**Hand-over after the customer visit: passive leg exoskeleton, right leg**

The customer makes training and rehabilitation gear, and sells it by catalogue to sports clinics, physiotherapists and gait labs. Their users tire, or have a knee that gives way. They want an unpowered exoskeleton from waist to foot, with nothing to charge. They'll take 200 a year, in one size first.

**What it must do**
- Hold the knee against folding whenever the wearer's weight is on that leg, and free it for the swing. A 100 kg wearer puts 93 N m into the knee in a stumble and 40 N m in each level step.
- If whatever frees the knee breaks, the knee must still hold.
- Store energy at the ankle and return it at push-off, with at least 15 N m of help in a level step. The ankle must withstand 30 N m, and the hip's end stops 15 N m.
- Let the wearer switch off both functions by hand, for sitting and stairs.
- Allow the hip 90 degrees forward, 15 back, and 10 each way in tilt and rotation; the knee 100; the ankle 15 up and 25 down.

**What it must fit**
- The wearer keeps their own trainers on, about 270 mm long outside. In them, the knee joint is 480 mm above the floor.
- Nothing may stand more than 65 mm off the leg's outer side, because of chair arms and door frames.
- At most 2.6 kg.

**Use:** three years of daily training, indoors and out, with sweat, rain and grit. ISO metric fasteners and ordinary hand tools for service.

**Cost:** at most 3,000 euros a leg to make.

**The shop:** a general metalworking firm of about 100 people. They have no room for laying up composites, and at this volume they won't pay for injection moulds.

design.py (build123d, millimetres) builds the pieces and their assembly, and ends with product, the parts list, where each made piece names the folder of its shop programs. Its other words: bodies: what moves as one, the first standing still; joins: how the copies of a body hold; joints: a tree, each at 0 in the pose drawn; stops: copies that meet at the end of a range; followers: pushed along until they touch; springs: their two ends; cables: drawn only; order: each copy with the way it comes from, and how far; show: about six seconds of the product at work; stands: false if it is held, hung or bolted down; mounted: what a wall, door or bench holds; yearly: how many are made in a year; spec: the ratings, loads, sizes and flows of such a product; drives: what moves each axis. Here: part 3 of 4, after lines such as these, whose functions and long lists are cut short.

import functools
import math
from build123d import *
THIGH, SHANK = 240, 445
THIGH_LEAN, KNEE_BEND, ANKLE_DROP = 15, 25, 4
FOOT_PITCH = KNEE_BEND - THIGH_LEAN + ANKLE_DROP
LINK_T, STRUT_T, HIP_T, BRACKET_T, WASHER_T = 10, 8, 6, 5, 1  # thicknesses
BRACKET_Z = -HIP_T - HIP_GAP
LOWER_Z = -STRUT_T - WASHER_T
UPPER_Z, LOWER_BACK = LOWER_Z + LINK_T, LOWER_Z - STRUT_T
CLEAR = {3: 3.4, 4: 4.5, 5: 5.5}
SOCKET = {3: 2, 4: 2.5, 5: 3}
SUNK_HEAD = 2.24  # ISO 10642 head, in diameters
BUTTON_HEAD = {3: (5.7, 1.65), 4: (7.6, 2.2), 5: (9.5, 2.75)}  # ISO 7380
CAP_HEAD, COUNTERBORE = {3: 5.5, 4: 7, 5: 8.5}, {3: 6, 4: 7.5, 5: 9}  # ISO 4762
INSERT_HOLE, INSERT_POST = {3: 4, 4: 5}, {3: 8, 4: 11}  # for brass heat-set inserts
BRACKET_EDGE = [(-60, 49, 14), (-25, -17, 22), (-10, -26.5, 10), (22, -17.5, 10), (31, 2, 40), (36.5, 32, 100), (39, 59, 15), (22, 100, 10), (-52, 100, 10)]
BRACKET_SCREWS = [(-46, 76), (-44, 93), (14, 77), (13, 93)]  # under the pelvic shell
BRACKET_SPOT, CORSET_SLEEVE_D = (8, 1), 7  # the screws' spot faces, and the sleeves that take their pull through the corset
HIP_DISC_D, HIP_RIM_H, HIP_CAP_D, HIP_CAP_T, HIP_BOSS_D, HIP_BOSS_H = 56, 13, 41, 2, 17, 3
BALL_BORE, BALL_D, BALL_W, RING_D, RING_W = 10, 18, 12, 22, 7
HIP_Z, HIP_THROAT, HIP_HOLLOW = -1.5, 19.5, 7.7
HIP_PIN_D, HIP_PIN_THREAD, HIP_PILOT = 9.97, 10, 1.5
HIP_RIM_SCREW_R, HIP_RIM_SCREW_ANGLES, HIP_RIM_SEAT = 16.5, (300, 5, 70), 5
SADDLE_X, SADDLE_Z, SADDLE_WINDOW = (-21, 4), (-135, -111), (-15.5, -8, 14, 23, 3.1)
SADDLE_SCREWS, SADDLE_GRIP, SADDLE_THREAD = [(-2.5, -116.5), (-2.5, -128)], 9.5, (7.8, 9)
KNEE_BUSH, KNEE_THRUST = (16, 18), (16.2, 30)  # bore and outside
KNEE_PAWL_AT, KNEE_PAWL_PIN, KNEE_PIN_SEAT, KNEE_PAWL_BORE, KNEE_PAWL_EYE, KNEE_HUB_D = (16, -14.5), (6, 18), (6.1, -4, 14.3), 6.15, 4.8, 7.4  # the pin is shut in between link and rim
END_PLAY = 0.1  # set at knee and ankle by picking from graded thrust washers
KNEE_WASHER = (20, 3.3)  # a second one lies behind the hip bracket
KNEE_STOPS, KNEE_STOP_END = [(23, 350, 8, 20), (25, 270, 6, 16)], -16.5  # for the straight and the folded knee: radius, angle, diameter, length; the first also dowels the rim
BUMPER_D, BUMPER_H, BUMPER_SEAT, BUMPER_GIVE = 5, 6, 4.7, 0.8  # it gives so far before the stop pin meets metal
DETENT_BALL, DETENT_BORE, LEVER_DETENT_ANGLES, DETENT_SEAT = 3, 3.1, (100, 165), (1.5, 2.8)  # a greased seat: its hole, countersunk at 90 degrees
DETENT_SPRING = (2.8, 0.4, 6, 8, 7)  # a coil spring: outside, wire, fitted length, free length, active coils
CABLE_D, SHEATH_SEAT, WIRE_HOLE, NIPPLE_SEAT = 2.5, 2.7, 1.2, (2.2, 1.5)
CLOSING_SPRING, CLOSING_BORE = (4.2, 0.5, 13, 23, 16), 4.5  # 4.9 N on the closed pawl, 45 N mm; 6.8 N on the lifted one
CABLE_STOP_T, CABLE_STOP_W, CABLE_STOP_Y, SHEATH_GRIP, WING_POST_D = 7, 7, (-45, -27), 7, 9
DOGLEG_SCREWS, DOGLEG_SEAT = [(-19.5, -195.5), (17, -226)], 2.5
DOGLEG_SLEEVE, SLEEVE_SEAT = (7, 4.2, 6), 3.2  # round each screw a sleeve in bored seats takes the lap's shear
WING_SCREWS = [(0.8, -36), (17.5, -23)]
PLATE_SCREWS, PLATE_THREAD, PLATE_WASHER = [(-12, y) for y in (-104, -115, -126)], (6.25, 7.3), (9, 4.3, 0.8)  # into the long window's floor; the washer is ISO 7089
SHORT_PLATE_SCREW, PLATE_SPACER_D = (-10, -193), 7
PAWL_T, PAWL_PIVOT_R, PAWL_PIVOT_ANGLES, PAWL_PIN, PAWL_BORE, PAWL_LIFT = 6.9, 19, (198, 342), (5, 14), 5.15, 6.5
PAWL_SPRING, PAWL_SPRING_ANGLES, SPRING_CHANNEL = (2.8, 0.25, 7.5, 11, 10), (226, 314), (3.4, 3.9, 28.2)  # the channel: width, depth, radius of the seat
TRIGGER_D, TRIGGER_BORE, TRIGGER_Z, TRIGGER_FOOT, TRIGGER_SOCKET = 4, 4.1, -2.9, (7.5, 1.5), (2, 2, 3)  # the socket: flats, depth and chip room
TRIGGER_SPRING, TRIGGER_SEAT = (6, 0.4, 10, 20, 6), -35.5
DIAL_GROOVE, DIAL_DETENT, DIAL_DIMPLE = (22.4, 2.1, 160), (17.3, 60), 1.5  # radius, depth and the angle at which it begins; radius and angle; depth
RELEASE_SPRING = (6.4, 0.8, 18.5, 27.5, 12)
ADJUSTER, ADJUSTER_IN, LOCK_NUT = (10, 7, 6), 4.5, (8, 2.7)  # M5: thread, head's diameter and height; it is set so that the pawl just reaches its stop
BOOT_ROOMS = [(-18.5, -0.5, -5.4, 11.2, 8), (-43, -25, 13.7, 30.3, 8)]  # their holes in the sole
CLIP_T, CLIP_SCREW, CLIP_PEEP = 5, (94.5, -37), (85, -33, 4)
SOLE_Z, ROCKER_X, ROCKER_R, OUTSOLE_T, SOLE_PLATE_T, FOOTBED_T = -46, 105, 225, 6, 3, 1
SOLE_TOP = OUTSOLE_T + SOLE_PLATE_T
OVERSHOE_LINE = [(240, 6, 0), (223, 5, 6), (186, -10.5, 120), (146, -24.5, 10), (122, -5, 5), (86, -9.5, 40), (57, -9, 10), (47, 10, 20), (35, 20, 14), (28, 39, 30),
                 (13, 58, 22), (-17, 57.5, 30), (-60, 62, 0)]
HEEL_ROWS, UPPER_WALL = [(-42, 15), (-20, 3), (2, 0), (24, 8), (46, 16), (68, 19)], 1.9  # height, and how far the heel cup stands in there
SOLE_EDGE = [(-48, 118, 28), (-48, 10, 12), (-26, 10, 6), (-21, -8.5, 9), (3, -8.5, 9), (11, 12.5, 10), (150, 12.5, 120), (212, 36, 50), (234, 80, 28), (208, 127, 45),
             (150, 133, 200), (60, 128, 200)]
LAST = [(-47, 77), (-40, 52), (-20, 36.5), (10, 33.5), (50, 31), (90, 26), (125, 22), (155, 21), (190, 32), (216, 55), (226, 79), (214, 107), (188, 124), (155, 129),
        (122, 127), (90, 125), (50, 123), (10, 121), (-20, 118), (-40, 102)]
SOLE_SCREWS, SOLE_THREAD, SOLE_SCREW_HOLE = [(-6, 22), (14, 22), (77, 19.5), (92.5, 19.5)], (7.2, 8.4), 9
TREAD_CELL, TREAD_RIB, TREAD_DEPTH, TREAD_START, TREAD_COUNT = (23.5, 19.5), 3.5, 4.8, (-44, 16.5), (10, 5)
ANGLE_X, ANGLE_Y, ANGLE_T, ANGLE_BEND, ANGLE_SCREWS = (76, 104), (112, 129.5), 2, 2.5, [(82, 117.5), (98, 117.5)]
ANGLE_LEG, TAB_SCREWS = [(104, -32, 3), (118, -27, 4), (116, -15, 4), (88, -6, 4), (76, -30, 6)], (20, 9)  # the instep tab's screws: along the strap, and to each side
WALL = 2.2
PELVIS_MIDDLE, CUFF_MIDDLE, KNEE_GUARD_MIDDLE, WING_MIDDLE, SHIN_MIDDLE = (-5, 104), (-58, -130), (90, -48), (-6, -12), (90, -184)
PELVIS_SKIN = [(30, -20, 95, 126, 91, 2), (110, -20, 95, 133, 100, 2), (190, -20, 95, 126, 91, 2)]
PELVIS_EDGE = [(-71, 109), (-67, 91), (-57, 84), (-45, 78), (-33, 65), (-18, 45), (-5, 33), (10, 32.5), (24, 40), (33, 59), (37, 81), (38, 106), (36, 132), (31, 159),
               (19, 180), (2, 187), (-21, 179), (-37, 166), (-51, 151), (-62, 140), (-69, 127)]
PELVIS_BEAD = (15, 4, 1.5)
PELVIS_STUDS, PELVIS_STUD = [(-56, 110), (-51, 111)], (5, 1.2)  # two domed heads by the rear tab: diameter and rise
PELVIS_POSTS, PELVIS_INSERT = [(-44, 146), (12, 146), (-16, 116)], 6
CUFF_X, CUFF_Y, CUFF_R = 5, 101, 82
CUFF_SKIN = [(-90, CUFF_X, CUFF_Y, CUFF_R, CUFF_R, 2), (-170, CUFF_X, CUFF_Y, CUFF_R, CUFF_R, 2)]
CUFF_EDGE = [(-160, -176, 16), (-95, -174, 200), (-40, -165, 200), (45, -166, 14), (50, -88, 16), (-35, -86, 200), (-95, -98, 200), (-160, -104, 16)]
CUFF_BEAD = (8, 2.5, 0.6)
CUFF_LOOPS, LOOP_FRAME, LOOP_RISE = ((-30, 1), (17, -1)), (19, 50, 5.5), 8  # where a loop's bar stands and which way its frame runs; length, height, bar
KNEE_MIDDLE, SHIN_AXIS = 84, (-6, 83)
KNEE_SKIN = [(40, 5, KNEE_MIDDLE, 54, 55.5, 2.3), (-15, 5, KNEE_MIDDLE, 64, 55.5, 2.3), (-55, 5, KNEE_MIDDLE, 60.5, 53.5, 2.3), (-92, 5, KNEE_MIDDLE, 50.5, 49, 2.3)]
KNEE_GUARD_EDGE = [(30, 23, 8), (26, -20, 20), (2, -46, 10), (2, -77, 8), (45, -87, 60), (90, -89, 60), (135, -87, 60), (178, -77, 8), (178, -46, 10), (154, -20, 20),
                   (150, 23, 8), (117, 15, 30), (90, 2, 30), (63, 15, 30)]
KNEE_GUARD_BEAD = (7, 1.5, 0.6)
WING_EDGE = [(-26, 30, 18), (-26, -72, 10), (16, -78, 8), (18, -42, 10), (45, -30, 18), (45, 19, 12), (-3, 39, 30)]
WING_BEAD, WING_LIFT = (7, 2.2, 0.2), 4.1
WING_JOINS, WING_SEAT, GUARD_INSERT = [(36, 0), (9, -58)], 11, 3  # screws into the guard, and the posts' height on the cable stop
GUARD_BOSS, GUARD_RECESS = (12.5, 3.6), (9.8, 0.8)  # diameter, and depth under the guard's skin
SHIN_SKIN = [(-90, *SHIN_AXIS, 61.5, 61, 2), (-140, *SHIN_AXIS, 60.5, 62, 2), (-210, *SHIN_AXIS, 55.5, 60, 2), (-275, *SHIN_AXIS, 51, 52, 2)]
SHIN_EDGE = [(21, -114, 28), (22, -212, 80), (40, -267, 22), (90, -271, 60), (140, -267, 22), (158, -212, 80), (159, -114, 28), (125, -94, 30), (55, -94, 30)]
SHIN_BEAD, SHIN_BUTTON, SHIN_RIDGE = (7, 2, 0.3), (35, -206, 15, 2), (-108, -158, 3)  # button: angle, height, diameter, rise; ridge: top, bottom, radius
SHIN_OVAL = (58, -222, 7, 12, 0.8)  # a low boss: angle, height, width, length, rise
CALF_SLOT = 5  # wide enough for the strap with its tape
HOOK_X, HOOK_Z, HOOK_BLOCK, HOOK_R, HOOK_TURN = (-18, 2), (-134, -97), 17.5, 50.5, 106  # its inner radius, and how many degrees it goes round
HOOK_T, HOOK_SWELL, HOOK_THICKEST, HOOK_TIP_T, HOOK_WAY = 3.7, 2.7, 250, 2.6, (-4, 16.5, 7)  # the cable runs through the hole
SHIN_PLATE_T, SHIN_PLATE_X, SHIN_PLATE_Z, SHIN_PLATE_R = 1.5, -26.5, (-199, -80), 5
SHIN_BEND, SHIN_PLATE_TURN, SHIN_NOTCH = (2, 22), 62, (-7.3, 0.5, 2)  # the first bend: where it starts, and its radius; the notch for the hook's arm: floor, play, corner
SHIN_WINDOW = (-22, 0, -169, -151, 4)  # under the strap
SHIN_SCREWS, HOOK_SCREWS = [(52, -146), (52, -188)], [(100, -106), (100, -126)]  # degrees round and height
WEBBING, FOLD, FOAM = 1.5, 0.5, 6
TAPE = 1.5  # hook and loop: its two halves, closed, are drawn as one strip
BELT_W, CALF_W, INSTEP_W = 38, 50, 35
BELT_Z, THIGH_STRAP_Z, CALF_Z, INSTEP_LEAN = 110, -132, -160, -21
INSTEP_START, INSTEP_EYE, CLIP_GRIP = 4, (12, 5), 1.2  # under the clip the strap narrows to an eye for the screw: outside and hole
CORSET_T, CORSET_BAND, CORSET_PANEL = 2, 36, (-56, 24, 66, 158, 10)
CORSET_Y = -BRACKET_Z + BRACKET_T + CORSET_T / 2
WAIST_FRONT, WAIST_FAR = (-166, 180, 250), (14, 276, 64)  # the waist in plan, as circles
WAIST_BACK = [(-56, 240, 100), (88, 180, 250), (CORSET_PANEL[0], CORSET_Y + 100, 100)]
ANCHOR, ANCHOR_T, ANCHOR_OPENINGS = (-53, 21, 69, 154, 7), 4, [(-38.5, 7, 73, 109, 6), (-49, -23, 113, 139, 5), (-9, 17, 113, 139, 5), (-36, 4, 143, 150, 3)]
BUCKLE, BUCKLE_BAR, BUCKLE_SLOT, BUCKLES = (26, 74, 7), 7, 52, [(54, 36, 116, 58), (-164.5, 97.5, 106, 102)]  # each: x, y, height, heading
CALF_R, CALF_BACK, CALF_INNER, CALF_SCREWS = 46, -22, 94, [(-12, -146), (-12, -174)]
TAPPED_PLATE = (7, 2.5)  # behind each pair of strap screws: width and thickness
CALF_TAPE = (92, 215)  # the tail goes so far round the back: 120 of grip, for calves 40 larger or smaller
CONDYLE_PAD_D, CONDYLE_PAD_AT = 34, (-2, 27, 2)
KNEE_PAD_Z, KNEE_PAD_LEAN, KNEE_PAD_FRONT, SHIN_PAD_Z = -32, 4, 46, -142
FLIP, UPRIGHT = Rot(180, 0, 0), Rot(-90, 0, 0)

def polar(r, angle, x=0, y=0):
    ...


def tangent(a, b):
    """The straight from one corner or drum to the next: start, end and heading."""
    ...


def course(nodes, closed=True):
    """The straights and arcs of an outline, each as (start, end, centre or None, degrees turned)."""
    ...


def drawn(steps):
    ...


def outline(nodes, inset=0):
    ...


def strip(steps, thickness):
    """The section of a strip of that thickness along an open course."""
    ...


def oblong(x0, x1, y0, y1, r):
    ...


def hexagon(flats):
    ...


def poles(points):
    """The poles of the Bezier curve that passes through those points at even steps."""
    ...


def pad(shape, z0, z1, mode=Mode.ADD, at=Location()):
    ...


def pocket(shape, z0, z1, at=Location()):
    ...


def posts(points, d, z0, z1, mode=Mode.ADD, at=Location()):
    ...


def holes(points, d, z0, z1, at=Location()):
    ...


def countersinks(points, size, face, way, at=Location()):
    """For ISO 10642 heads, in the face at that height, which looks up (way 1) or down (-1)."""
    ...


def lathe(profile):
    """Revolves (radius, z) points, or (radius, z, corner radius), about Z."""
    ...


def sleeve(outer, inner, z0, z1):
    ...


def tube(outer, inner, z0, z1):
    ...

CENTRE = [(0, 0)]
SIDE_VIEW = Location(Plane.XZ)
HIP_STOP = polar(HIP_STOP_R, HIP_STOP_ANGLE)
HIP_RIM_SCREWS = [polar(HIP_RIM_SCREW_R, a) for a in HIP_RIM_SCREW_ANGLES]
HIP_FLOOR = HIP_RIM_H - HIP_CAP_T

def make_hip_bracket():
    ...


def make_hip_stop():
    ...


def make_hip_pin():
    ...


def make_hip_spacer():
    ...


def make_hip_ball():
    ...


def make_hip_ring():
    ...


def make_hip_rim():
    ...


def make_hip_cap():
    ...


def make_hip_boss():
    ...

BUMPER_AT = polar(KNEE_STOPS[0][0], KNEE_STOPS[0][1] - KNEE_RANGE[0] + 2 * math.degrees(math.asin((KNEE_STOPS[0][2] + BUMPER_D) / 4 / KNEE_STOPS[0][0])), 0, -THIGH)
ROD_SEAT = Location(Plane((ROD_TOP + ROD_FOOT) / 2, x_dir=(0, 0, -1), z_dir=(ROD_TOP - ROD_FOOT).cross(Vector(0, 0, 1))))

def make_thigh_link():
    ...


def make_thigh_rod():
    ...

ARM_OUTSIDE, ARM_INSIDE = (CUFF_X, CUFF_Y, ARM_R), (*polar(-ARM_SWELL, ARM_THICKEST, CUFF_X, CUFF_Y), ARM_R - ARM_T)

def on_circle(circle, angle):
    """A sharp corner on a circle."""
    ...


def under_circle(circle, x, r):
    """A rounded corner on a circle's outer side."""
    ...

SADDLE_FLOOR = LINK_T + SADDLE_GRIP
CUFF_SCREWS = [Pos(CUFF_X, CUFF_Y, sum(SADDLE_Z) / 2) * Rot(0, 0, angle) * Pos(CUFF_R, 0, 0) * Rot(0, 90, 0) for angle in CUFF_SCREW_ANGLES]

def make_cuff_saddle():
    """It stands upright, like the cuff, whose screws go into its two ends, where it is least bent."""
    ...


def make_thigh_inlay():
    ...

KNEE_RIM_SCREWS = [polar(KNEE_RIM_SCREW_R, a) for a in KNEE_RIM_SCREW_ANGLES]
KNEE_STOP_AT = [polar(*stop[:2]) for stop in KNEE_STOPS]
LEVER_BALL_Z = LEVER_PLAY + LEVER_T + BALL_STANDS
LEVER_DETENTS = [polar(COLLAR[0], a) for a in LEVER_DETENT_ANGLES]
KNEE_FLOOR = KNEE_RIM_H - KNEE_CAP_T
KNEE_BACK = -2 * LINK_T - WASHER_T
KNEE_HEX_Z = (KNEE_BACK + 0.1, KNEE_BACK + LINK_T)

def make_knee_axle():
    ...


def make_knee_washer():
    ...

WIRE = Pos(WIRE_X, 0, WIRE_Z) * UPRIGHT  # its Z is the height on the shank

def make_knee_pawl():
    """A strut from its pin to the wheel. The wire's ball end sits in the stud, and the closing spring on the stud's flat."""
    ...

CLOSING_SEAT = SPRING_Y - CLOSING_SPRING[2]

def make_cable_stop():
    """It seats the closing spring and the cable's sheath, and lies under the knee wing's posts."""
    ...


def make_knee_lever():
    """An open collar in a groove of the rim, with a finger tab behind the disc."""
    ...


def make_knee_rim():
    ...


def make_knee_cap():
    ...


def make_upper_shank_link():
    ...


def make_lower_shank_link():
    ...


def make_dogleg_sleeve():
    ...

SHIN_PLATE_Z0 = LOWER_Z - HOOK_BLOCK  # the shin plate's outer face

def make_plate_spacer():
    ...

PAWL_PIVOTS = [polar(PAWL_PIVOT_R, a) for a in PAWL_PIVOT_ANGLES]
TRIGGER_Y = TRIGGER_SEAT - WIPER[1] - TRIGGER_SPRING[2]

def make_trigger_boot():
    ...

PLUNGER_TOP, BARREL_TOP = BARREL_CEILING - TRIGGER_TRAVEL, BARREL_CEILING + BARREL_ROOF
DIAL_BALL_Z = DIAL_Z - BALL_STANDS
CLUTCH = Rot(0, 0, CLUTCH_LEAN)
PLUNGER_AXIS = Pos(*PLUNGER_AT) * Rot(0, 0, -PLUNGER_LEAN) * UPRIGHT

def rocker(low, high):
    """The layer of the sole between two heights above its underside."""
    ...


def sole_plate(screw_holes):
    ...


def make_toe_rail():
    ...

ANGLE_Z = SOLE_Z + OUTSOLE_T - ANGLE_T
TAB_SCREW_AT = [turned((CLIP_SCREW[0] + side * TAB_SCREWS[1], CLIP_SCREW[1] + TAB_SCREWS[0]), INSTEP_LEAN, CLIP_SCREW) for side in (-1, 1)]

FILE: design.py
def make_instep_angle():
    middle, leg = ANGLE_Z + ANGLE_T / 2, ANGLE_Y[1] + ANGLE_T / 2
    with BuildPart() as angle:
        pad(strip(course([(ANGLE_Y[0], middle, 0), (leg, middle, ANGLE_BEND + ANGLE_T / 2), (leg, 0, 0)], False), ANGLE_T), 0, ROCKER_R, at=Location(Plane.YZ))
        pad([(ANGLE_X[0], SOLE_Z, 0), (ANGLE_X[1], SOLE_Z, 0), *ANGLE_LEG], -ROCKER_R, 0, Mode.INTERSECT, SIDE_VIEW)
        holes(ANGLE_SCREWS, CLEAR[3], ANGLE_Z, ANGLE_Z + ANGLE_T)
        holes(TAB_SCREW_AT, CLEAR[3], -ANGLE_Y[1], -ANGLE_Y[1] - ANGLE_T, SIDE_VIEW)
    return angle.part


@functools.cache
def last(inset):
    """The shoe's form: one plan, whose heel stands in by its own amount at each height."""
    plan, faces = Edge.make_spline(LAST, periodic=True), []
    for k in range(12):
        marks = [plan @ u + (plan % u).cross(Vector(0, 0, -inset)) for u in ((k + t / 5) / 12 for t in range(6))]
        net = [poles([(p.X + heel * max(0, (40 - p.X) / 87) ** 1.5, p.Y, z) for z, heel in HEEL_ROWS]) for p in marks]
        faces.append(Face.make_bezier_surface([poles(column) for column in zip(*net)]))
    ends = [Face(Wire([face.edges().sort_by(Axis.Z)[k] for face in faces])) for k in (0, -1)]
    return Solid(Shell(faces + ends))


def below_line():
    """All that lies under the overshoe's top edge."""
    return Solid.extrude(SIDE_VIEW * Pos(0, 0, 20) * outline([(-60, -70, 0), (240, -70, 0), *OVERSHOE_LINE]), (0, 170, 0))


ANGLE_ROOM = oblong(ANGLE_X[0] - 1, ANGLE_X[1] + 1, ANGLE_Y[0] - 1, ANGLE_Y[1] + 10, 1)


def tread_cells():
    """A waffle that leaves the rim, and a collar round each screw and boot, standing."""
    cells = []
    for i in range(TREAD_COUNT[0]):
        for j in range(TREAD_COUNT[1]):
            x, y = (start + k * (cell + TREAD_RIB) for start, k, cell in zip(TREAD_START, (i, j), TREAD_CELL))
            cells.append(outline(oblong(x, x + TREAD_CELL[0], y, y + TREAD_CELL[1], 3)))
    collars = [Pos(*p) * Face(Wire.make_circle(SOLE_SCREW_HOLE / 2 + TREAD_RIB)) for p in SOLE_SCREWS] + [outline(room, -TREAD_RIB) for room in (ANGLE_ROOM, *[oblong(*hole) for hole in BOOT_ROOMS])]
    return Sketch([cell for cell in ((Sketch(cells) & outline(SOLE_EDGE, TREAD_RIB)) - collars).faces() if cell.area > 140])


@functools.cache
def overshoe_form():
    """The overshoe's outside and the room for the shoe."""
    with BuildPart() as tread:
        pad(tread_cells(), SOLE_Z - 1, 20)
        add(rocker(-1, TREAD_DEPTH), mode=Mode.INTERSECT)
    with BuildPart() as upper:
        add(last(0))
        add(rocker(-60, SOLE_TOP - 1), mode=Mode.SUBTRACT)
    with BuildPart() as outside:
        pad(SOLE_EDGE, SOLE_Z - 1, 20)
        add(rocker(0, SOLE_TOP), mode=Mode.INTERSECT)
        add(tread.part, mode=Mode.SUBTRACT)
        holes(SOLE_SCREWS, SOLE_SCREW_HOLE, SOLE_Z, SOLE_Z + OUTSOLE_T)
        pocket(ANGLE_ROOM, SOLE_Z, SOLE_Z + OUTSOLE_T)
        pocket(oblong(ANGLE_ROOM[0][0], ANGLE_ROOM[1][0], ANGLE_Y[1] - ANGLE_BEND, ANGLE_ROOM[2][1], 0), SOLE_Z, SOLE_Z + SOLE_TOP + 1)
        for hole in BOOT_ROOMS:
            pocket(oblong(*hole), SOLE_Z, SOLE_Z + SOLE_TOP)
        add(upper.part)
    return outside.part, last(UPPER_WALL) - rocker(-60, SOLE_TOP + FOOTBED_T)


def make_overshoe():
    outside, room = overshoe_form()
    with BuildPart() as overshoe:
        add(outside)
        add(room, mode=Mode.SUBTRACT)
        add(below_line(), mode=Mode.INTERSECT)
        add([sole_plate(False), make_toe_rail()], mode=Mode.SUBTRACT)
    return overshoe.part


# ======== Shells

def skin_point(rows, angle, z):
    x, y, depth, width, n = (sum(r[k] * math.prod((z - q[0]) / (r[0] - q[0]) for q in rows if q is not r) for r in rows) for k in range(1, 6))
    across, out = math.sin(math.radians(angle)), math.cos(math.radians(angle))
    r = (abs(across / depth) ** n + abs(out / width) ** n) ** (-1 / n)
    return Vector(x + r * across, y - r * out, z)


def on_skin(rows, angle, z, lift=0):
    """The plane that touches a skin there: X round the limb, Y up, Z outward."""
    along = skin_point(rows, angle + 0.1, z) - skin_point(rows, angle - 0.1, z)
    normal = along.cross(skin_point(rows, angle, z + 0.1) - skin_point(rows, angle, z - 0.1)).normalized()
    return Plane(skin_point(rows, angle, z) + normal * lift, along.normalized(), normal)


def shell(rows, edge, bead, middle, lift=0):
    """A panel of the skin, cut to its edge, with a rolled bead all round. Its faces fan out from the middle."""
    width, rise, depth = bead
    per_degree = math.radians(rows[1][3] + rows[1][4]) / 2
    flat = [(p[0] * per_degree, *p[1:]) for p in edge]
    curves = drawn(course(flat)) if len(edge[0]) > 2 else [Edge.make_spline(flat, periodic=True)]
    hub, steps = Vector(middle[0] * per_degree, middle[1]), [k / 5 for k in range(6)]
    # Across the shell: share of the way out from the middle, distance in from the edge, height over the skin
    section = [[(t, width, 0) for t in steps],
               [(1, width * (1 + math.cos(a)) / 2, rise * math.sin(a)) for a in (math.radians(180 * t) for t in steps)],
               [(1, width * t * t, -WALL * math.sin(t * math.pi / 2) - depth * math.sin(t * t * math.pi)) for t in steps],
               [(1 - t, width, -WALL) for t in steps]]
    faces = []
    for curve in curves:
        spans = math.ceil(curve.length / 45)
        for k in range(spans):
            marks = [(curve @ ((k + t) / spans), (curve % ((k + t) / spans)).cross(Vector(0, 0, -1))) for t in steps]
            for run in section:
                spots = [[(hub + (p + inward * inset - hub) * share, height) for share, inset, height in run] for p, inward in marks]
                net = [poles([on_skin(rows, p.X / per_degree, p.Y, lift + height).origin for p, height in row]) for row in spots]
                faces.append(Face.make_bezier_surface([poles(column) for column in zip(*net)]))
    return Solid(Shell(faces))


def facing_in(x, y, z):
    """A place on an upright piece, with Z pointing inboard."""
    return Pos(x, y, z) * UPRIGHT


def strap_way(steps, width, z, gap=WEBBING + 0.3):
    """Cuts a way for a strap through a shell."""
    pocket(strip(steps, gap), z - width / 2 - 1, z + width / 2 + 1)


def button(d, rise, corner):
    """A raised round on a shell's skin."""
    with BuildPart(mode=Mode.PRIVATE) as stud:
        lathe([(0, -1.6), (d / 2, -1.6), (d / 2, rise, corner), (0, rise)])
    return stud.part


def make_pelvic_shell():
    with BuildPart() as cover:
        add(shell(PELVIS_SKIN, PELVIS_EDGE, PELVIS_BEAD, PELVIS_MIDDLE))
        for angle, z in PELVIS_STUDS:
            add(on_skin(PELVIS_SKIN, angle, z) * button(*PELVIS_STUD, 2))
        for x, z in PELVIS_POSTS:
            crown = skin_point(PELVIS_SKIN, math.degrees(math.atan2(x - PELVIS_SKIN[1][1], PELVIS_SKIN[1][4])), z).Y
            foot = facing_in(x, CORSET_Y - CORSET_T / 2, z)
            posts(CENTRE, INSERT_POST[4], 0, crown + 1.8 - CORSET_Y + CORSET_T / 2, at=foot)
            holes(CENTRE, INSERT_HOLE[4], 0, -PELVIS_INSERT - 1.5, foot)
        pocket(outline(BRACKET_EDGE, -0.4), BRACKET_Z - BRACKET_T - 5, BRACKET_Z + 0.3, SIDE_VIEW)
        for tab in belt_tabs():
            strap_way(tab, BELT_W, BELT_Z)
    return cover.part


def make_thigh_cuff():
    with BuildPart() as cuff:
        add(shell(CUFF_SKIN, CUFF_EDGE, CUFF_BEAD, CUFF_MIDDLE))
        for at in CUFF_SCREWS:
            holes(CENTRE, CLEAR[3], 1, -WALL - 1, at)
        length, height, bar = LOOP_FRAME
        for angle, way in CUFF_LOOPS:
            at = Location(on_skin(CUFF_SKIN, angle, THIGH_STRAP_Z, LOOP_RISE)) * Pos(way * (length - bar) / 2, 0, 0)
            with BuildPart(mode=Mode.PRIVATE) as frame:
                with BuildSketch():
                    RectangleRounded(length, height, 6)
                    RectangleRounded(length - 2 * bar, height - 2 * bar + 1, 1.5, mode=Mode.SUBTRACT)
                extrude(amount=bar / 2, both=True)
                fillet(frame.faces().filter_by(Axis.Z).edges(), 2)
            add(at * frame.part)
            for side in (-1, 1):
                pad(oblong(-3, 3, side * (height - bar + 0.5) / 2 - 1.5, side * (height - bar + 0.5) / 2 + 1.5, 1), -LOOP_RISE - 1.6, 0, at=at)
            pad(oblong(way * (length - bar) / 2 - 1.5, way * (length - bar) / 2 + 1.5, -16, 16, 1), -LOOP_RISE - 2, 0, at=at)
        pocket(oblong(SADDLE_X[0] - 3.5, SADDLE_X[1] + 3.5, 0, 40, 0), SADDLE_Z[0] - 0.3, SADDLE_Z[1] + 0.3)
    return cuff.part


def wing_joins(lift):
    """Where the wings are screwed to the knee guard: the outer wing's two places, then the inner wing's."""
    return [Location(on_skin(KNEE_SKIN, turn, z, lift)) for turn, z in WING_JOINS + [(180 - angle, z) for angle, z in WING_JOINS]]


def make_knee_guard():
    with BuildPart() as guard:
        add(shell(KNEE_SKIN, KNEE_GUARD_EDGE, KNEE_GUARD_BEAD, KNEE_GUARD_MIDDLE))
        for at in wing_joins(0):
            posts(CENTRE, GUARD_BOSS[0], -1.5, -GUARD_BOSS[1], at=at)
            holes(CENTRE, GUARD_RECESS[0], -GUARD_RECESS[1], 3, at)
            holes(CENTRE, CLEAR[3], 0, -GUARD_BOSS[1], at)
            countersinks(CENTRE, 3, -GUARD_BOSS[1], -1, at)
    return guard.part


@functools.cache
def wing():
    with BuildPart() as side:
        add(shell(KNEE_SKIN, WING_EDGE, WING_BEAD, WING_MIDDLE, WING_LIFT))
        for at in wing_joins(0)[:2]:
            posts(CENTRE, INSERT_POST[3], -GUARD_RECESS[1], WING_LIFT - 0.9, at=at)
            holes(CENTRE, INSERT_HOLE[3], -GUARD_RECESS[1], GUARD_INSERT - 0.1, at)
    return side.part


def make_outer_knee_wing():
    with BuildPart() as side:
        add(wing())
        for x, z in WING_SCREWS:
            foot = facing_in(x, CABLE_STOP_T - LOWER_Z, z)
            posts(CENTRE, WING_POST_D, 0, WING_SEAT, at=foot)
            holes(CENTRE, CLEAR[3], 0, WING_SEAT, foot)
            holes(CENTRE, 7, WING_SEAT, WING_SEAT + 5, foot)
            countersinks(CENTRE, 3, WING_SEAT, 1, foot)
        holes(CENTRE, KNEE_WASHER[0] + 1, 0, KNEE_WASHER[1] + 1.4, facing_in(0, -UPPER_Z - KNEE_BACK, 0))
    return side.part


def make_inner_knee_wing():
    with BuildPart() as side:
        add(mirror(wing(), Plane.XZ.offset(-KNEE_MIDDLE), mode=Mode.PRIVATE))
    return side.part


def on_hook(angle, z, lift=0):
    """A place so far outside the inner face of the hook and the shin plate, with Z pointing outward."""
    return Location(on_skin([(h, *SHIN_AXIS, HOOK_R, HOOK_R, 2) for h in (0, -1)], angle, z, lift))


SHELL_SEATS = [(*place, thickness) for places, thickness in ((SHIN_SCREWS, SHIN_PLATE_T), (HOOK_SCREWS, HOOK_TIP_T)) for place in places]


def make_shin_shell():
    with BuildPart() as guard:
        add(shell(SHIN_SKIN, SHIN_EDGE, SHIN_BEAD, SHIN_MIDDLE))
        angle, z, d, rise = SHIN_BUTTON
        add(on_skin(SHIN_SKIN, angle, z) * button(d, rise, 2.5))
        angle, z, width, length, rise = SHIN_OVAL
        pad(oblong(-width / 2, width / 2, -length / 2, length / 2, 0.45 * width), -1, rise, at=Location(on_skin(SHIN_SKIN, angle, z)))
        top, bottom, r = SHIN_RIDGE
        ends = [on_skin(SHIN_SKIN, 90, z, 1.6 - r / 2).origin for z in (top, bottom)]
        with Locations(Plane((ends[0] + ends[1]) / 2, z_dir=ends[0] - ends[1])):
            Cylinder(r, (ends[0] - ends[1]).length)
        for seat in SHELL_SEATS:
            posts(CENTRE, INSERT_POST[3], 0, (skin_point(SHIN_SKIN, *seat[:2]) - on_hook(*seat).position).length - 1, at=on_hook(*seat))
            holes(CENTRE, INSERT_HOLE[3], 0, GUARD_INSERT + 1, on_hook(*seat))
        strap_way(calf_strap(), CALF_W, CALF_Z)
        strap_way(calf_slot(), CALF_W, CALF_Z, CALF_SLOT)
    return guard.part


HOOK_INSIDE, HOOK_OUTSIDE, HOOK_TIP = (*SHIN_AXIS, HOOK_R), (*polar(HOOK_SWELL, HOOK_THICKEST, *SHIN_AXIS), HOOK_R + HOOK_T), (*SHIN_AXIS, HOOK_R + HOOK_TIP_T)
HOOK_EDGE = [(HOOK_X[0], -LOWER_Z, 1), (HOOK_X[1], -LOWER_Z, 0.5), under_circle(HOOK_OUTSIDE, HOOK_X[1], 4.1), (*HOOK_OUTSIDE, 1), (*HOOK_TIP, 1), on_circle(HOOK_TIP, HOOK_TURN - 90), on_circle(HOOK_INSIDE, HOOK_TURN - 90),
             (*HOOK_INSIDE, -1), under_circle(HOOK_INSIDE, HOOK_X[1] - 1, 4), (SHIN_NOTCH[0] + 1.8, -SHIN_PLATE_Z0, 4.1), (HOOK_X[0], -SHIN_PLATE_Z0, 1)]


def make_shin_hook():
    with BuildPart() as hook:
        pad(HOOK_EDGE, *HOOK_Z)
        holes([HOOK_WAY[:2]], HOOK_WAY[2], *HOOK_Z)
        holes(PLATE_SCREWS, CLEAR[4], LOWER_Z, SHIN_PLATE_Z0, SIDE_VIEW)
        for place in HOOK_SCREWS:
            holes(CENTRE, CLEAR[3], -1, HOOK_T, on_hook(*place))
    return hook.part


SHIN_PLATE_Y = SHIN_PLATE_T / 2 - SHIN_PLATE_Z0
SHIN_DRUMS = [(SHIN_BEND[0], SHIN_PLATE_Y + SHIN_BEND[1], SHIN_BEND[1], 1), (*SHIN_AXIS, HOOK_R + SHIN_PLATE_T / 2, 1)]


def shin_course(turn):
    """The shin plate in plan, up to so many degrees round."""
    end = polar(SHIN_DRUMS[1][2], turn - 90, *SHIN_AXIS)
    return course([(SHIN_PLATE_X, SHIN_PLATE_Y, 0), *SHIN_DRUMS, (*polar(0.01, turn, *end), 0)], False)[:4]


SHIN_PLATE_COURSE = shin_course(SHIN_PLATE_TURN)
NOTCH_Z = (HOOK_Z[0] - SHIN_NOTCH[1], HOOK_Z[1] + SHIN_NOTCH[1])


def make_shin_plate():
    (low, high), start, tab, wing_end = SHIN_PLATE_Z, SHIN_PLATE_COURSE[0][0], SHIN_PLATE_COURSE[1][1], SHIN_PLATE_COURSE[-1][1]
    with BuildPart() as carrier:
        pad(strip(SHIN_PLATE_COURSE, SHIN_PLATE_T), low, NOTCH_Z[0])
        pad(strip(SHIN_PLATE_COURSE[:2], SHIN_PLATE_T), NOTCH_Z[0], high)
        for opening in ((SHIN_NOTCH[0], 60, *NOTCH_Z, SHIN_NOTCH[2]), SHIN_WINDOW):
            pocket(oblong(*opening), 0, -60, SIDE_VIEW)
        corners = [(*start, low), (*wing_end, low), (*wing_end, NOTCH_Z[0]), (*tab, high), (*start, high)]
        fillet([carrier.edges().sort_by_distance(corner)[0] for corner in corners], SHIN_PLATE_R)
        for places, d in ((PLATE_SCREWS, CLEAR[4]), ([SHORT_PLATE_SCREW], CLEAR[3]), (CALF_SCREWS, CLEAR[3])):
            holes(places, d, SHIN_PLATE_Z0, SHIN_PLATE_Z0 - SHIN_PLATE_T, SIDE_VIEW)
        for place in SHIN_SCREWS:
            holes(CENTRE, CLEAR[3], -1, HOOK_T, on_hook(*place))
    return carrier.part


# ======== Corset, straps and pads

def drums(circles, out=0):
    return [(x, y, r + out, 1) for x, y, r in circles]


def leaving(drum, angle, length):
    """An end point: that far along the tangent which leaves the drum at that angle."""
    return (*polar(length, angle + 90, *polar(drum[2], angle, *drum[:2])), 0)


def folded_end(bar, neighbour, first, lap):
    """Where a strap that has gone round a bar lies on itself again."""
    a, b, heading = tangent(bar, neighbour) if first else tangent(neighbour, bar)
    return (*polar(bar[3] * (WEBBING + FOLD), heading + 90, *polar(lap if first else -lap, heading, *(a if first else b))), 0)


def sewn_loop(bars):
    """A short loop round those bars, with its ends lapped."""
    a, b, heading = tangent(bars[-1], bars[0])
    ends = [(*polar(side * 1.25, heading + 90, *polar(share * math.dist(a, b), heading, *a)), 0) for side, share in ((-1, 0.3), (1, 0.7))]
    return course([ends[0], *bars, ends[1]], False)


def buckle_bar(k, side, turn):
    x, y, _, heading = BUCKLES[k]
    return (*polar(side * (BUCKLE[0] - BUCKLE_BAR) / 2, heading, x, y), BUCKLE_BAR / 2 + 0.15 + WEBBING / 2, turn)


def belt_tabs():
    rim = lambda angle, r: (*tuple(on_skin(PELVIS_SKIN, angle, BELT_Z, 0.2).origin)[:2], r, 1)
    return sewn_loop([rim(30.5, 4.6), rim(35, 4.6), buckle_bar(0, -1, 1)]), sewn_loop([buckle_bar(1, -1, 1), rim(-68, 4.6), rim(-64, 4.6)])


def waist_front(out, turn=1):
    """The belt's drums from the front buckle on, so far outside the belt."""
    return [(x, y, r + out, turn) for x, y, r in ((38, 96, 42), (*WAIST_FRONT[:2], WAIST_FRONT[2] + (CORSET_T + WEBBING) / 2))]


def waist_belt():
    """Stitched round the rear buckle; its front end goes through the other and back onto the tape."""
    lap = waist_front(WEBBING + TAPE, -1)[::-1]
    run = [buckle_bar(0, 1, -1), *waist_front(0), *drums([WAIST_FAR, *WAIST_BACK[:2]], (CORSET_T + WEBBING) / 2), buckle_bar(1, 1, -1)]
    return course([leaving(lap[0], -3, 3), *lap, *run, folded_end(run[-1], run[-2], False, 30)], False)


def corset_band():
    far = drums([WAIST_FAR])[0]
    return course([leaving(far, 25, -3), far, *drums(WAIST_BACK), (CORSET_PANEL[1], CORSET_Y, 0)], False)


THIGH_STRAP_R = CUFF_R + CUFF_BEAD[1] + WEBBING / 2


def thigh_strap():
    ring = (CUFF_X, CUFF_Y, THIGH_STRAP_R, 1)
    tail, lap = ((CUFF_X, CUFF_Y, THIGH_STRAP_R + WEBBING + gap, -1) for gap in (TAPE, FOLD))
    (rear, _), (front, _) = CUFF_LOOPS
    bars = [(*polar(CUFF_R + LOOP_RISE, angle - 90, CUFF_X, CUFF_Y), (LOOP_FRAME[2] + WEBBING) / 2 + 0.3, -1) for angle in (front, rear)]
    return course([leaving(tail, front - 55, 3), tail, bars[0], ring, bars[1], lap, leaving(lap, rear - 130, -3)], False)


def calf_drums(out=0):
    lateral = -SHIN_PLATE_Z0 - WEBBING / 2 + CALF_R
    return drums([(CALF_BACK, CALF_INNER, CALF_R), (CALF_BACK, lateral, CALF_R)], out)


def calf_bar():
    return (*tuple(on_skin(SHIN_SKIN, 155, CALF_Z, -0.2).origin)[:2], 3.6, -1)


def calf_slot():
    """Where the strap passes through the shin shell."""
    at = on_skin(SHIN_SKIN, 155, CALF_Z, -0.2)
    middle = at.origin - at.x_dir * (calf_bar()[2] + (CALF_SLOT - WEBBING) / 2 - 0.3)
    return [(*(tuple(middle + at.z_dir * side)[:2] for side in (-5, 5)), None, 0)]


def calf_strap():
    tail = [(*drum[:3], -1) for drum in calf_drums(WEBBING + TAPE)[::-1]]
    bend = (*SHIN_DRUMS[0][:2], SHIN_DRUMS[0][2] + (SHIN_PLATE_T + WEBBING) / 2, 1)
    return course([leaving(tail[0], CALF_TAPE[1], 3), *tail, calf_bar(), *calf_drums(), bend, leaving(bend, SHIN_PLATE_COURSE[1][3] - 90, 6)], False)


INSTEP_INNER = ANGLE_Y[1] + ANGLE_T + WEBBING / 2


def instep_arch(out, turn):
    return INSTEP_INNER - 55, 24.5, 55 + out, turn


def instep_straps():
    """The outer half, from the clip over the instep, and the inner half that it is hooked onto; X is inboard here."""
    side, over = -WEBBING / 2, instep_arch(WEBBING + TAPE, -1)
    outer = [(side, INSTEP_START, 0), (side + 12, 43, 12, -1), over, leaving(over, 30, -2)]
    return course(outer, False), course([(INSTEP_INNER, TAB_SCREWS[0] - 9, 0), instep_arch(0, 1), leaving(instep_arch(0, 1), 95, 2)], False)


def tape(circles, start, end):
    """A closure's course over those drums, between two angles."""
    return course([leaving(circles[0], start, -1), *circles, leaving(circles[-1], end, 1)], False)


def lining(circles, start, end):
    """A pad's course over those drums, between two angles."""
    return course([leaving(circles[0], start, -FOAM - 1), *circles, leaving(circles[-1], end, FOAM + 1)], False)


def band(steps, thickness, width, z, corner=0):
    """A strip rolled along a course, centred at that height."""
    with BuildPart() as rolled:
        pad(strip(steps, thickness), z - width / 2, z + width / 2)
        if corner:
            tips = [Vector(*p, z + side * width / 2) for p in (steps[0][0], steps[-1][1]) for side in (-1, 1)]
            fillet([rolled.edges().sort_by_distance(tip)[0] for tip in tips], corner)
    return rolled.part


PLATE_IN = CORSET_Y + CORSET_T / 2 + ANCHOR_T
INSIDE_CORSET, TAPE_OUT = -(CORSET_T + FOAM) / 2, (WEBBING + TAPE) / 2
HIP_PAD_DRUMS = [(-56, PLATE_IN + FOAM / 2 + 90, 90, 1), (21, PLATE_IN + FOAM / 2 + 55, 55, 1)]

# Each rolled strip: course, thickness, width, height of its middle, corner radius
STRIPS = {
    "Waist belt": (waist_belt(), WEBBING, BELT_W, BELT_Z, 0),
    "Front belt tab": (belt_tabs()[0], WEBBING, BELT_W, BELT_Z, 0),
    "Rear belt tab": (belt_tabs()[1], WEBBING, BELT_W, BELT_Z, 0),
    "Thigh strap": (thigh_strap(), WEBBING, BELT_W, THIGH_STRAP_Z, 0),
    "Calf strap": (calf_strap(), WEBBING, CALF_W, CALF_Z, 0),
    "Calf tab": (lining(calf_drums(WEBBING * 2.5 + TAPE), 150, 205), 2 * WEBBING, BELT_W, CALF_Z - 1, 6),
    "Instep strap": (instep_straps()[0], WEBBING, INSTEP_W, 0, 0),
    "Instep tab": (instep_straps()[1], WEBBING, INSTEP_W, 0, 0),
    "Waist tape": (tape(waist_front(TAPE_OUT) + drums([WAIST_FAR], (CORSET_T + WEBBING) / 2 + TAPE_OUT), -25, 8), TAPE, BELT_W, BELT_Z, 0),
    "Thigh tape": (tape([(CUFF_X, CUFF_Y, THIGH_STRAP_R + TAPE_OUT, 1)], -56, 5), TAPE, BELT_W, THIGH_STRAP_Z, 0),
    "Calf tape": (tape(calf_drums(TAPE_OUT), *CALF_TAPE), TAPE, CALF_W, CALF_Z, 0),
    "Instep tape": (tape([instep_arch(TAPE_OUT, 1)], 20, 92), TAPE, INSTEP_W, 0, 0),
    "Hip pad": (lining(HIP_PAD_DRUMS, 252, 280), FOAM, 86, 112, 6),
    "Lumbar pad": (lining(drums(WAIST_BACK, INSIDE_CORSET), 150, 205), FOAM, 66, BELT_Z - 4, 6),
    "Far hip pad": (lining(drums([WAIST_FAR, WAIST_BACK[0]], INSIDE_CORSET), 55, 115), FOAM, 52, BELT_Z, 6),
    "Belly pad": (lining(drums([WAIST_FRONT], (CORSET_T - FOAM) / 2), -13, 13), FOAM, 50, BELT_Z - 3, 6),
    "Thigh liner": (lining(drums([(*polar(20.1, 170, *ARM_INSIDE[:2]), ARM_INSIDE[2] - 20), ARM_INSIDE], -FOAM / 2), 125, 305), FOAM, 52, THIGH_STRAP_Z + 1, 6),
    "Thigh pad": (lining([(CUFF_X, CUFF_Y, THIGH_STRAP_R - (WEBBING + FOAM) / 2, 1)], 12, 50), FOAM, 58, THIGH_STRAP_Z - 3, 6),
    "Knee pad": (lining([(16, KNEE_MIDDLE, 47, 1)], -28, 28), FOAM, 36, KNEE_PAD_Z, 6),
    "Shin pad": (lining(drums([HOOK_INSIDE], -FOAM / 2), -70, 40), FOAM, 84, SHIN_PAD_Z, 6),
    "Calf pad": (lining(calf_drums(-(WEBBING + FOAM) / 2), 115, 245), FOAM, 54, CALF_Z - 1, 6),
}


def make_waist_belt():
    return band(*STRIPS["Waist belt"])


def make_front_belt_tab():
    return band(*STRIPS["Front belt tab"])


def make_rear_belt_tab():
    return band(*STRIPS["Rear belt tab"])


def make_thigh_strap():
    return band(*STRIPS["Thigh strap"])


def make_calf_strap():
    with BuildPart() as strap:
        add(band(*STRIPS["Calf strap"]))
        holes(CALF_SCREWS, CLEAR[3], SHIN_PLATE_Z0 + 2, SHIN_PLATE_Z0 - 1, SIDE_VIEW)
    return strap.part


def make_calf_tab():
    return band(*STRIPS["Calf tab"])


INSTEP_TONGUE = [(0, INSTEP_EYE[0] / 2, 0), (-INSTEP_START, 0, INSTEP_EYE[0] / 2, 1), (0, -INSTEP_EYE[0] / 2, 0)]  # X runs along the strap from its end


def make_instep_strap():
    end = Location(Plane((-WEBBING, INSTEP_START, 0), x_dir=(0, 1, 0), z_dir=(1, 0, 0)))
    with BuildPart() as strap:
        add(band(*STRIPS["Instep strap"]))
        pad(INSTEP_TONGUE, 0, WEBBING, at=end)
        holes([(-INSTEP_START, 0)], INSTEP_EYE[1], 0, WEBBING, end)
    return strap.part


def make_instep_tab():
    with BuildPart() as tab:
        add(band(*STRIPS["Instep tab"]))
        holes([(TAB_SCREWS[0], side * TAB_SCREWS[1]) for side in (-1, 1)], CLEAR[3], INSTEP_INNER - WEBBING, INSTEP_INNER + WEBBING, Location(Plane.YZ))
    return tab.part


def tapped_plate(span):
    """Takes the two M3 screws of a strap, so far apart."""
    width, thickness = TAPPED_PLATE
    with BuildPart() as backing:
        pad(oblong(-(span + width) / 2, (span + width) / 2, -width / 2, width / 2, 2), 0, thickness)
        holes([(-span / 2, 0), (span / 2, 0)], 3, 0, thickness)
    return backing.part


def make_strap_plate():
    return tapped_plate(CALF_SCREWS[0][1] - CALF_SCREWS[1][1])


def make_tab_plate():
    return tapped_plate(2 * TAB_SCREWS[1])


def make_waist_tape():
    return band(*STRIPS["Waist tape"])


def make_thigh_tape():
    return band(*STRIPS["Thigh tape"])


def make_calf_tape():
    return band(*STRIPS["Calf tape"])


def make_instep_tape():
    return band(*STRIPS["Instep tape"])


def make_hip_pad():
    return band(*STRIPS["Hip pad"])


def make_lumbar_pad():
    return band(*STRIPS["Lumbar pad"])


def make_far_hip_pad():
    return band(*STRIPS["Far hip pad"])


def make_belly_pad():
    return band(*STRIPS["Belly pad"])


def make_thigh_liner():
    return band(*STRIPS["Thigh liner"])


def make_thigh_pad():
    return band(*STRIPS["Thigh pad"])


def make_knee_pad():
    return band(*STRIPS["Knee pad"])


def make_shin_pad():
    return band(*STRIPS["Shin pad"])


def make_calf_pad():
    return band(*STRIPS["Calf pad"])


def make_condyle_pad():
    with BuildPart() as cushion:
        posts(CENTRE, CONDYLE_PAD_D, 0, FOAM)
    return cushion.part


def make_corset():
    with BuildPart() as corset:
        add(band(corset_band(), CORSET_T, CORSET_BAND, BELT_Z))
        pad(oblong(*CORSET_PANEL), -CORSET_Y - CORSET_T / 2, CORSET_T / 2 - CORSET_Y, at=SIDE_VIEW)
        holes(BRACKET_SCREWS, CORSET_SLEEVE_D + 0.4, -CORSET_Y - CORSET_T, CORSET_T - CORSET_Y, SIDE_VIEW)
        holes(PELVIS_POSTS, CLEAR[4], -CORSET_Y - CORSET_T, CORSET_T - CORSET_Y, SIDE_VIEW)
    return corset.part


CORSET_SLEEVE_PROFILE = sleeve(CORSET_SLEEVE_D, CLEAR[4], 0, CORSET_T)


def make_corset_sleeve():
    with BuildPart() as spacer:
        lathe(CORSET_SLEEVE_PROFILE)
    return spacer.part


ANCHOR_EDGE, ANCHOR_WINDOWS = oblong(*ANCHOR), [oblong(*opening) for opening in ANCHOR_OPENINGS]


def make_anchor_plate():
    with BuildPart() as anchor:
        pad(ANCHOR_EDGE, -ANCHOR_T, 0)
        for window in ANCHOR_WINDOWS:
            pocket(window, -ANCHOR_T, 0)
        holes(BRACKET_SCREWS, 4, 0, -ANCHOR_T)
        holes(PELVIS_POSTS, CLEAR[4], 0, -ANCHOR_T)
        countersinks(PELVIS_POSTS, 4, -ANCHOR_T, -1)
    return anchor.part


def make_belt_buckle():
    length, height, thickness = BUCKLE
    with BuildPart() as buckle:
        with BuildSketch(Plane.XZ):
            RectangleRounded(length, height, 9)
            RectangleRounded(length - 2 * BUCKLE_BAR, BUCKLE_SLOT, 1, mode=Mode.SUBTRACT)
        extrude(amount=thickness / 2, both=True)
        fillet(buckle.faces().filter_by(Axis.Y).edges(), BUCKLE_BAR / 2 - 0.3)
    return buckle.part


# ======== Coil springs, drawn as tubes of their fitted length, and standard parts

def coil(outer, wire, length):
    return tube(outer, outer - 2 * wire, 0, length)


def make_detent_spring():
    return coil(*DETENT_SPRING[:3])

def make_pawl_spring():
    return coil(*PAWL_SPRING[:3])


def make_release_spring():
    return coil(*RELEASE_SPRING[:3])


def make_closing_spring():
    return coil(*CLOSING_SPRING[:3])


def make_trigger_spring():
    return coil(*TRIGGER_SPRING[:3])


def screw(d, length, head, top):
    with BuildPart() as part:
        lathe([(0, -length), (d * 0.39, -length), (d / 2, d * 0.11 - length), *head, (0, top)])
        pocket(hexagon(SOCKET[d]), top - 0.4 * d, top)
    return part.part


def sunk_screw(d, length):
    return screw(d, length, [(d / 2, (1 - SUNK_HEAD) * d / 2), (SUNK_HEAD * d / 2, 0)], 0)


def button_screw(d, length):
    across, high = BUTTON_HEAD[d]
    return screw(d, length, [(d / 2, 0), (across / 2, 0), (across / 2, 0.15 * high), (0.38 * across, 0.72 * high, 0.45 * d), (0.21 * across, high)], high)


def cap_screw(d, length):
    return screw(d, length, [(d / 2, 0), (CAP_HEAD[d] / 2, 0), (CAP_HEAD[d] / 2, 0.9 * d), (0.45 * CAP_HEAD[d], d)], d)


def set_screw(d, length):
    with BuildPart() as part:
        lathe([(0, -length), (0.35 * d, -length), (d / 2, 0.15 * d - length), (d / 2, 0), (0, 0)])
        pocket(hexagon(d / 2), -0.4 * d, 0)
    return part.part


def thin_nut(d, flats, high):
    with BuildPart() as part:
        pad(hexagon(flats), 0, high)
        holes(CENTRE, d, 0, high)
    return part.part


def cable_adjuster(thread, across, high):
    with BuildPart() as part:
        lathe([(1, 0), (2.5, 0), (2.5, thread), (across / 2, thread), (across / 2, thread + high), (SHEATH_SEAT / 2, thread + high), (SHEATH_SEAT / 2, thread + 1), (1, thread + 1)])
    return part.part


def dowel(d, length):
    with BuildPart() as pin:
        lathe([(0, 0), (0.4 * d, 0), (d / 2, d / 10), (d / 2, length - d / 10), (0.4 * d, length), (0, length)])
    return pin.part


# ======== Where each link stands

ANKLE_HEIGHT = ROCKER_R + ROCKER_X * math.sin(math.radians(FOOT_PITCH)) - (ROCKER_R + SOLE_Z) * math.cos(math.radians(FOOT_PITCH))
FOOT = Pos(0, 0, ANKLE_HEIGHT) * SIDE_VIEW * Rot(0, 0, -FOOT_PITCH)
ANKLE = FOOT * Rot(0, 0, ANKLE_DROP)
SHIN = ANKLE * Pos(0, SHANK)
KNEE = SHIN * Pos(0, 0, UPPER_Z)
WHEEL = KNEE * Rot(0, 0, KNEE_BEND)
FEMUR = WHEEL * Pos(0, THIGH, KNEE_BACK + LINK_T)
PELVIS = FEMUR * Rot(0, 0, -THIGH_LEAN)
RATCHET = FOOT * CLUTCH
PAWLS = [RATCHET * Pos(*p) * Rot(0, 0, way * PAWL_LIFT) * Pos(-p[0], -p[1], END_PLAY) for p, way in zip(PAWL_PIVOTS, (-1, 1))]
PAWL_SEATS = [RATCHET * Rot(0, 0, a) * Pos(SPRING_CHANNEL[2], 0, SPRING_CHANNEL[1] / 2) * Rot(0, -90, 0) for a in PAWL_SPRING_ANGLES]
TRIGGER, PLUNGER = RATCHET * Pos(0, TRIGGER_Y, TRIGGER_Z) * UPRIGHT, FOOT * PLUNGER_AXIS
TRIGGER_BOOT, CLOSING = TRIGGER * Pos(0, 0, -TRIGGER_FOOT[1]), KNEE * WIRE * Pos(0, 0, CLOSING_SEAT)
ADJUSTER_Z = BARREL_TOP - ADJUSTER_IN
INSTEP = FOOT * Pos(*CLIP_SCREW) * Rot(0, 0, INSTEP_LEAN) * Rot(0, 90, 0)
LEVER_BALLS, DIAL_BALL = [KNEE * Pos(*p, LEVER_BALL_Z) for p in LEVER_DETENTS], RATCHET * Pos(*polar(*DIAL_DETENT), DIAL_BALL_Z)


def at(link, points, z, turn=Location()):
    return [link * Pos(x, y, z) * turn for x, y in points]


def leaning(z, angle):
    """Leans a pad forward about its middle, to lie in a tapering shell."""
    return Pos(KNEE_PAD_FRONT, 0, z) * Rot(0, angle, 0) * Pos(-KNEE_PAD_FRONT, 0, -z)


def copies(places, piece):
    return [place * piece for place in places]


if __name__ == "__main__":
    m3x6, boot, knee_washer = sunk_screw(3, 6), make_trigger_boot(), make_knee_washer()
    m5x12, m4x10, m4x8 = sunk_screw(5, 12), sunk_screw(4, 10), button_screw(4, 8)
    m3_insert, ball, detent_spring = tube(INSERT_HOLE[3], 3, -GUARD_INSERT, 0), Sphere(DETENT_BALL / 2), make_detent_spring()
    assembly = Compound(children=[
        PELVIS * UPRIGHT * make_corset(),  # Corset-1
        PELVIS * Pos(0, 0, ANCHOR_T - PLATE_IN) * make_anchor_plate(),  # Anchor plate-1
        PELVIS * Pos(0, 0, BRACKET_Z) * make_hip_bracket(),  # Hip bracket-1
        *copies(at(PELVIS, BRACKET_SCREWS, BRACKET_Z - BRACKET_T - CORSET_T), make_corset_sleeve()),  # Corset sleeve
        *copies(at(PELVIS, BRACKET_SCREWS, BRACKET_Z - BRACKET_SPOT[1]), button_screw(4, 10)),  # Bracket screw
        PELVIS * UPRIGHT * make_pelvic_shell(),  # Pelvic shell-1
        *copies(at(PELVIS, PELVIS_POSTS, CORSET_T / 2 - CORSET_Y, FLIP), tube(INSERT_HOLE[4], 4, -PELVIS_INSERT, 0)),  # Shell insert
        *copies(at(PELVIS, PELVIS_POSTS, -PLATE_IN, FLIP), sunk_screw(4, 12)),  # Shell screw
        PELVIS * UPRIGHT * make_waist_belt(),  # Waist belt-1
        PELVIS * UPRIGHT * make_waist_tape(),  # Waist tape-1
        PELVIS * UPRIGHT * make_front_belt_tab(),  # Front belt tab-1
        PELVIS * UPRIGHT * make_rear_belt_tab(),  # Rear belt tab-1
        *copies([PELVIS * UPRIGHT * Pos(x, y, z) * Rot(0, 0, heading) for x, y, z, heading in BUCKLES], make_belt_buckle()),  # Belt buckle
        PELVIS * UPRIGHT * make_hip_pad(),  # Hip pad-1
        PELVIS * UPRIGHT * make_lumbar_pad(),  # Lumbar pad-1
        PELVIS * UPRIGHT * make_far_hip_pad(),  # Far hip pad-1
        PELVIS * UPRIGHT * make_belly_pad(),  # Belly pad-1
        PELVIS * Pos(*HIP_STOP, BRACKET_Z - HIP_PILOT) * make_hip_stop(),  # Hip stop-1
        PELVIS * Pos(*HIP_STOP, BRACKET_Z - BRACKET_T) * FLIP * m4x10,  # Hip stop screw-1
        PELVIS * Pos(0, 0, BRACKET_Z) * make_hip_spacer(),  # Hip spacer-1
        PELVIS * Pos(0, 0, HIP_Z) * make_hip_ball(),  # Hip bearing ball-1
        PELVIS * Pos(0, 0, HIP_Z + BALL_W / 2) * make_hip_pin(),  # Hip pin-1
        PELVIS * Pos(0, 0, BRACKET_Z - BRACKET_T) * FLIP * knee_washer,  # Knee washer-2
        PELVIS * Pos(0, 0, BRACKET_Z - BRACKET_T - KNEE_WASHER[1]) * FLIP * m5x12,  # Axle screw-1

        FEMUR * make_thigh_link(),  # Thigh link-1
        FEMUR * Pos(0, 0, HIP_Z) * make_hip_ring(),  # Hip bearing ring-1
        FEMUR * make_hip_rim(),  # Hip rim-1
        *copies(at(FEMUR, HIP_RIM_SCREWS, HIP_RIM_SEAT), cap_screw(3, 10)),  # Hip rim screw
        FEMUR * Pos(0, 0, HIP_FLOOR) * make_hip_cap(),  # Hip cap-1
        FEMUR * Pos(0, 0, HIP_RIM_H) * make_hip_boss(),  # Hip boss-1
        FEMUR * Pos(0, 0, HIP_RIM_H + HIP_BOSS_H) * sunk_screw(4, 8),  # Hip cap screw-1
        FEMUR * make_thigh_inlay(),  # Thigh inlay-1
        FEMUR * ROD_SEAT * make_thigh_rod(),  # Thigh rod-1
        FEMUR * UPRIGHT * make_cuff_saddle(),  # Cuff saddle-1
        *copies(at(FEMUR, SADDLE_SCREWS, -SADDLE_FLOOR, FLIP), cap_screw(5, 16)),  # Saddle screw
        FEMUR * UPRIGHT * make_thigh_cuff(),  # Thigh cuff-1
        *copies([FEMUR * UPRIGHT * place for place in CUFF_SCREWS], button_screw(3, 6)),  # Cuff screw
        FEMUR * UPRIGHT * make_thigh_strap(),  # Thigh strap-1
        FEMUR * UPRIGHT * make_thigh_tape(),  # Thigh tape-1
        FEMUR * UPRIGHT * make_thigh_liner(),  # Thigh liner-1
        FEMUR * UPRIGHT * make_thigh_pad(),  # Thigh pad-1

        FEMUR * Pos(*BUMPER_AT, -BUMPER_H) * dowel(BUMPER_D, BUMPER_H),  # Knee bumper-1
        WHEEL * make_knee_axle(),  # Knee axle-1
        KNEE * Pos(0, 0, KNEE_BACK) * FLIP * knee_washer,  # Knee washer-1
        KNEE * Pos(0, 0, KNEE_BACK - KNEE_WASHER[1]) * FLIP * m5x12,  # Axle screw-2

        KNEE * make_upper_shank_link(),  # Upper shank link-1
        KNEE * tube(*KNEE_BUSH[::-1], -LINK_T, 0),  # Knee bush-1
        *copies(at(KNEE, CENTRE, 0) + at(KNEE, CENTRE, KNEE_HEX_Z[1]), tube(*KNEE_THRUST[::-1], 0, WASHER_T)),  # Knee thrust washer
        KNEE * Pos(*KNEE_STOP_AT[0], KNEE_STOP_END) * dowel(*KNEE_STOPS[0][2:]),  # Knee stop pin-1
        KNEE * Pos(*KNEE_STOP_AT[1], KNEE_STOP_END) * dowel(*KNEE_STOPS[1][2:]),  # Fold stop pin-1
        KNEE * Pos(*KNEE_PAWL_AT, KNEE_PIN_SEAT[1]) * dowel(*KNEE_PAWL_PIN),  # Knee pawl pin-1
        KNEE * make_knee_pawl(),  # Knee pawl-1
        KNEE * make_cable_stop(),  # Cable stop-1
        CLOSING * make_closing_spring(),  # Closing spring-1
        KNEE * make_knee_lever(),  # Knee lever-1
        LEVER_BALLS[0] * ball,  # Detent ball-1
        LEVER_BALLS[1] * ball,  # Detent ball-2
        LEVER_BALLS[0] * Pos(0, 0, DETENT_BALL / 2) * detent_spring,  # Detent spring-1
        LEVER_BALLS[1] * Pos(0, 0, DETENT_BALL / 2) * detent_spring,  # Detent spring-2
        KNEE * make_knee_rim(),  # Knee rim-1
        *copies(at(KNEE, KNEE_RIM_SCREWS, -LINK_T, FLIP), sunk_screw(3, 16)),  # Knee rim screw
        KNEE * Pos(0, 0, KNEE_FLOOR) * make_knee_cap(),  # Knee cap-1
        SHIN * Pos(0, 0, LOWER_Z) * make_lower_shank_link(),  # Lower shank link-1
        *copies(at(SHIN, DOGLEG_SCREWS, LOWER_Z - DOGLEG_SLEEVE[2] / 2), make_dogleg_sleeve()),  # Dogleg sleeve
        *copies(at(KNEE, DOGLEG_SCREWS, -DOGLEG_SEAT), cap_screw(4, 16)),  # Dogleg screw
        SHIN * UPRIGHT * make_outer_knee_wing(),  # Outer knee wing-1
        SHIN * UPRIGHT * make_knee_guard(),  # Knee guard-1
        SHIN * UPRIGHT * make_inner_knee_wing(),  # Inner knee wing-1
        *copies(at(SHIN, WING_SCREWS, LOWER_Z - CABLE_STOP_T - WING_SEAT, FLIP), sunk_screw(3, 25)),  # Wing screw
        *copies([SHIN * UPRIGHT * place * FLIP for place in wing_joins(-GUARD_RECESS[1]) + [on_hook(*seat) for seat in SHELL_SEATS]], m3_insert),  # Guard insert
        *copies([SHIN * UPRIGHT * place * FLIP for place in wing_joins(-GUARD_BOSS[1])], m3x6),  # Guard screw
        SHIN * UPRIGHT * leaning(KNEE_PAD_Z, KNEE_PAD_LEAN) * make_knee_pad(),  # Knee pad-1
        *copies([SHIN * UPRIGHT * facing_in(CONDYLE_PAD_AT[0], y, CONDYLE_PAD_AT[2]) for y in (CONDYLE_PAD_AT[1], 2 * KNEE_MIDDLE - CONDYLE_PAD_AT[1] - FOAM)], make_condyle_pad()),  # Condyle pad
        SHIN * UPRIGHT * make_shin_hook(),  # Shin hook-1
        SHIN * UPRIGHT * make_shin_plate(),  # Shin plate-1
        SHIN * Pos(*SHORT_PLATE_SCREW, SHIN_PLATE_Z0) * make_plate_spacer(),  # Plate spacer-1
        *copies(at(SHIN, PLATE_SCREWS, SHIN_PLATE_Z0 - SHIN_PLATE_T, FLIP), tube(*PLATE_WASHER[:2], 0, PLATE_WASHER[2])),  # Plate washer
        *copies(at(SHIN, PLATE_SCREWS, SHIN_PLATE_Z0 - SHIN_PLATE_T - PLATE_WASHER[2], FLIP), button_screw(4, 25)),  # Plate screw
        *copies(at(SHIN, [SHORT_PLATE_SCREW], SHIN_PLATE_Z0 - SHIN_PLATE_T, FLIP), button_screw(3, 16)),  # Short plate screw
        SHIN * UPRIGHT * make_shin_shell(),  # Shin shell-1
        *copies([SHIN * UPRIGHT * on_hook(*p, -0.1) * FLIP for p in SHIN_SCREWS], button_screw(3, 5)),  # Shin screw
        *copies([SHIN * UPRIGHT * on_hook(*p, -0.1) * FLIP for p in HOOK_SCREWS], button_screw(3, 6)),  # Hook screw
        SHIN * UPRIGHT * make_shin_pad(),  # Shin pad-1
        SHIN * UPRIGHT * make_calf_strap(),  # Calf strap-1
        SHIN * UPRIGHT * make_calf_tape(),  # Calf tape-1
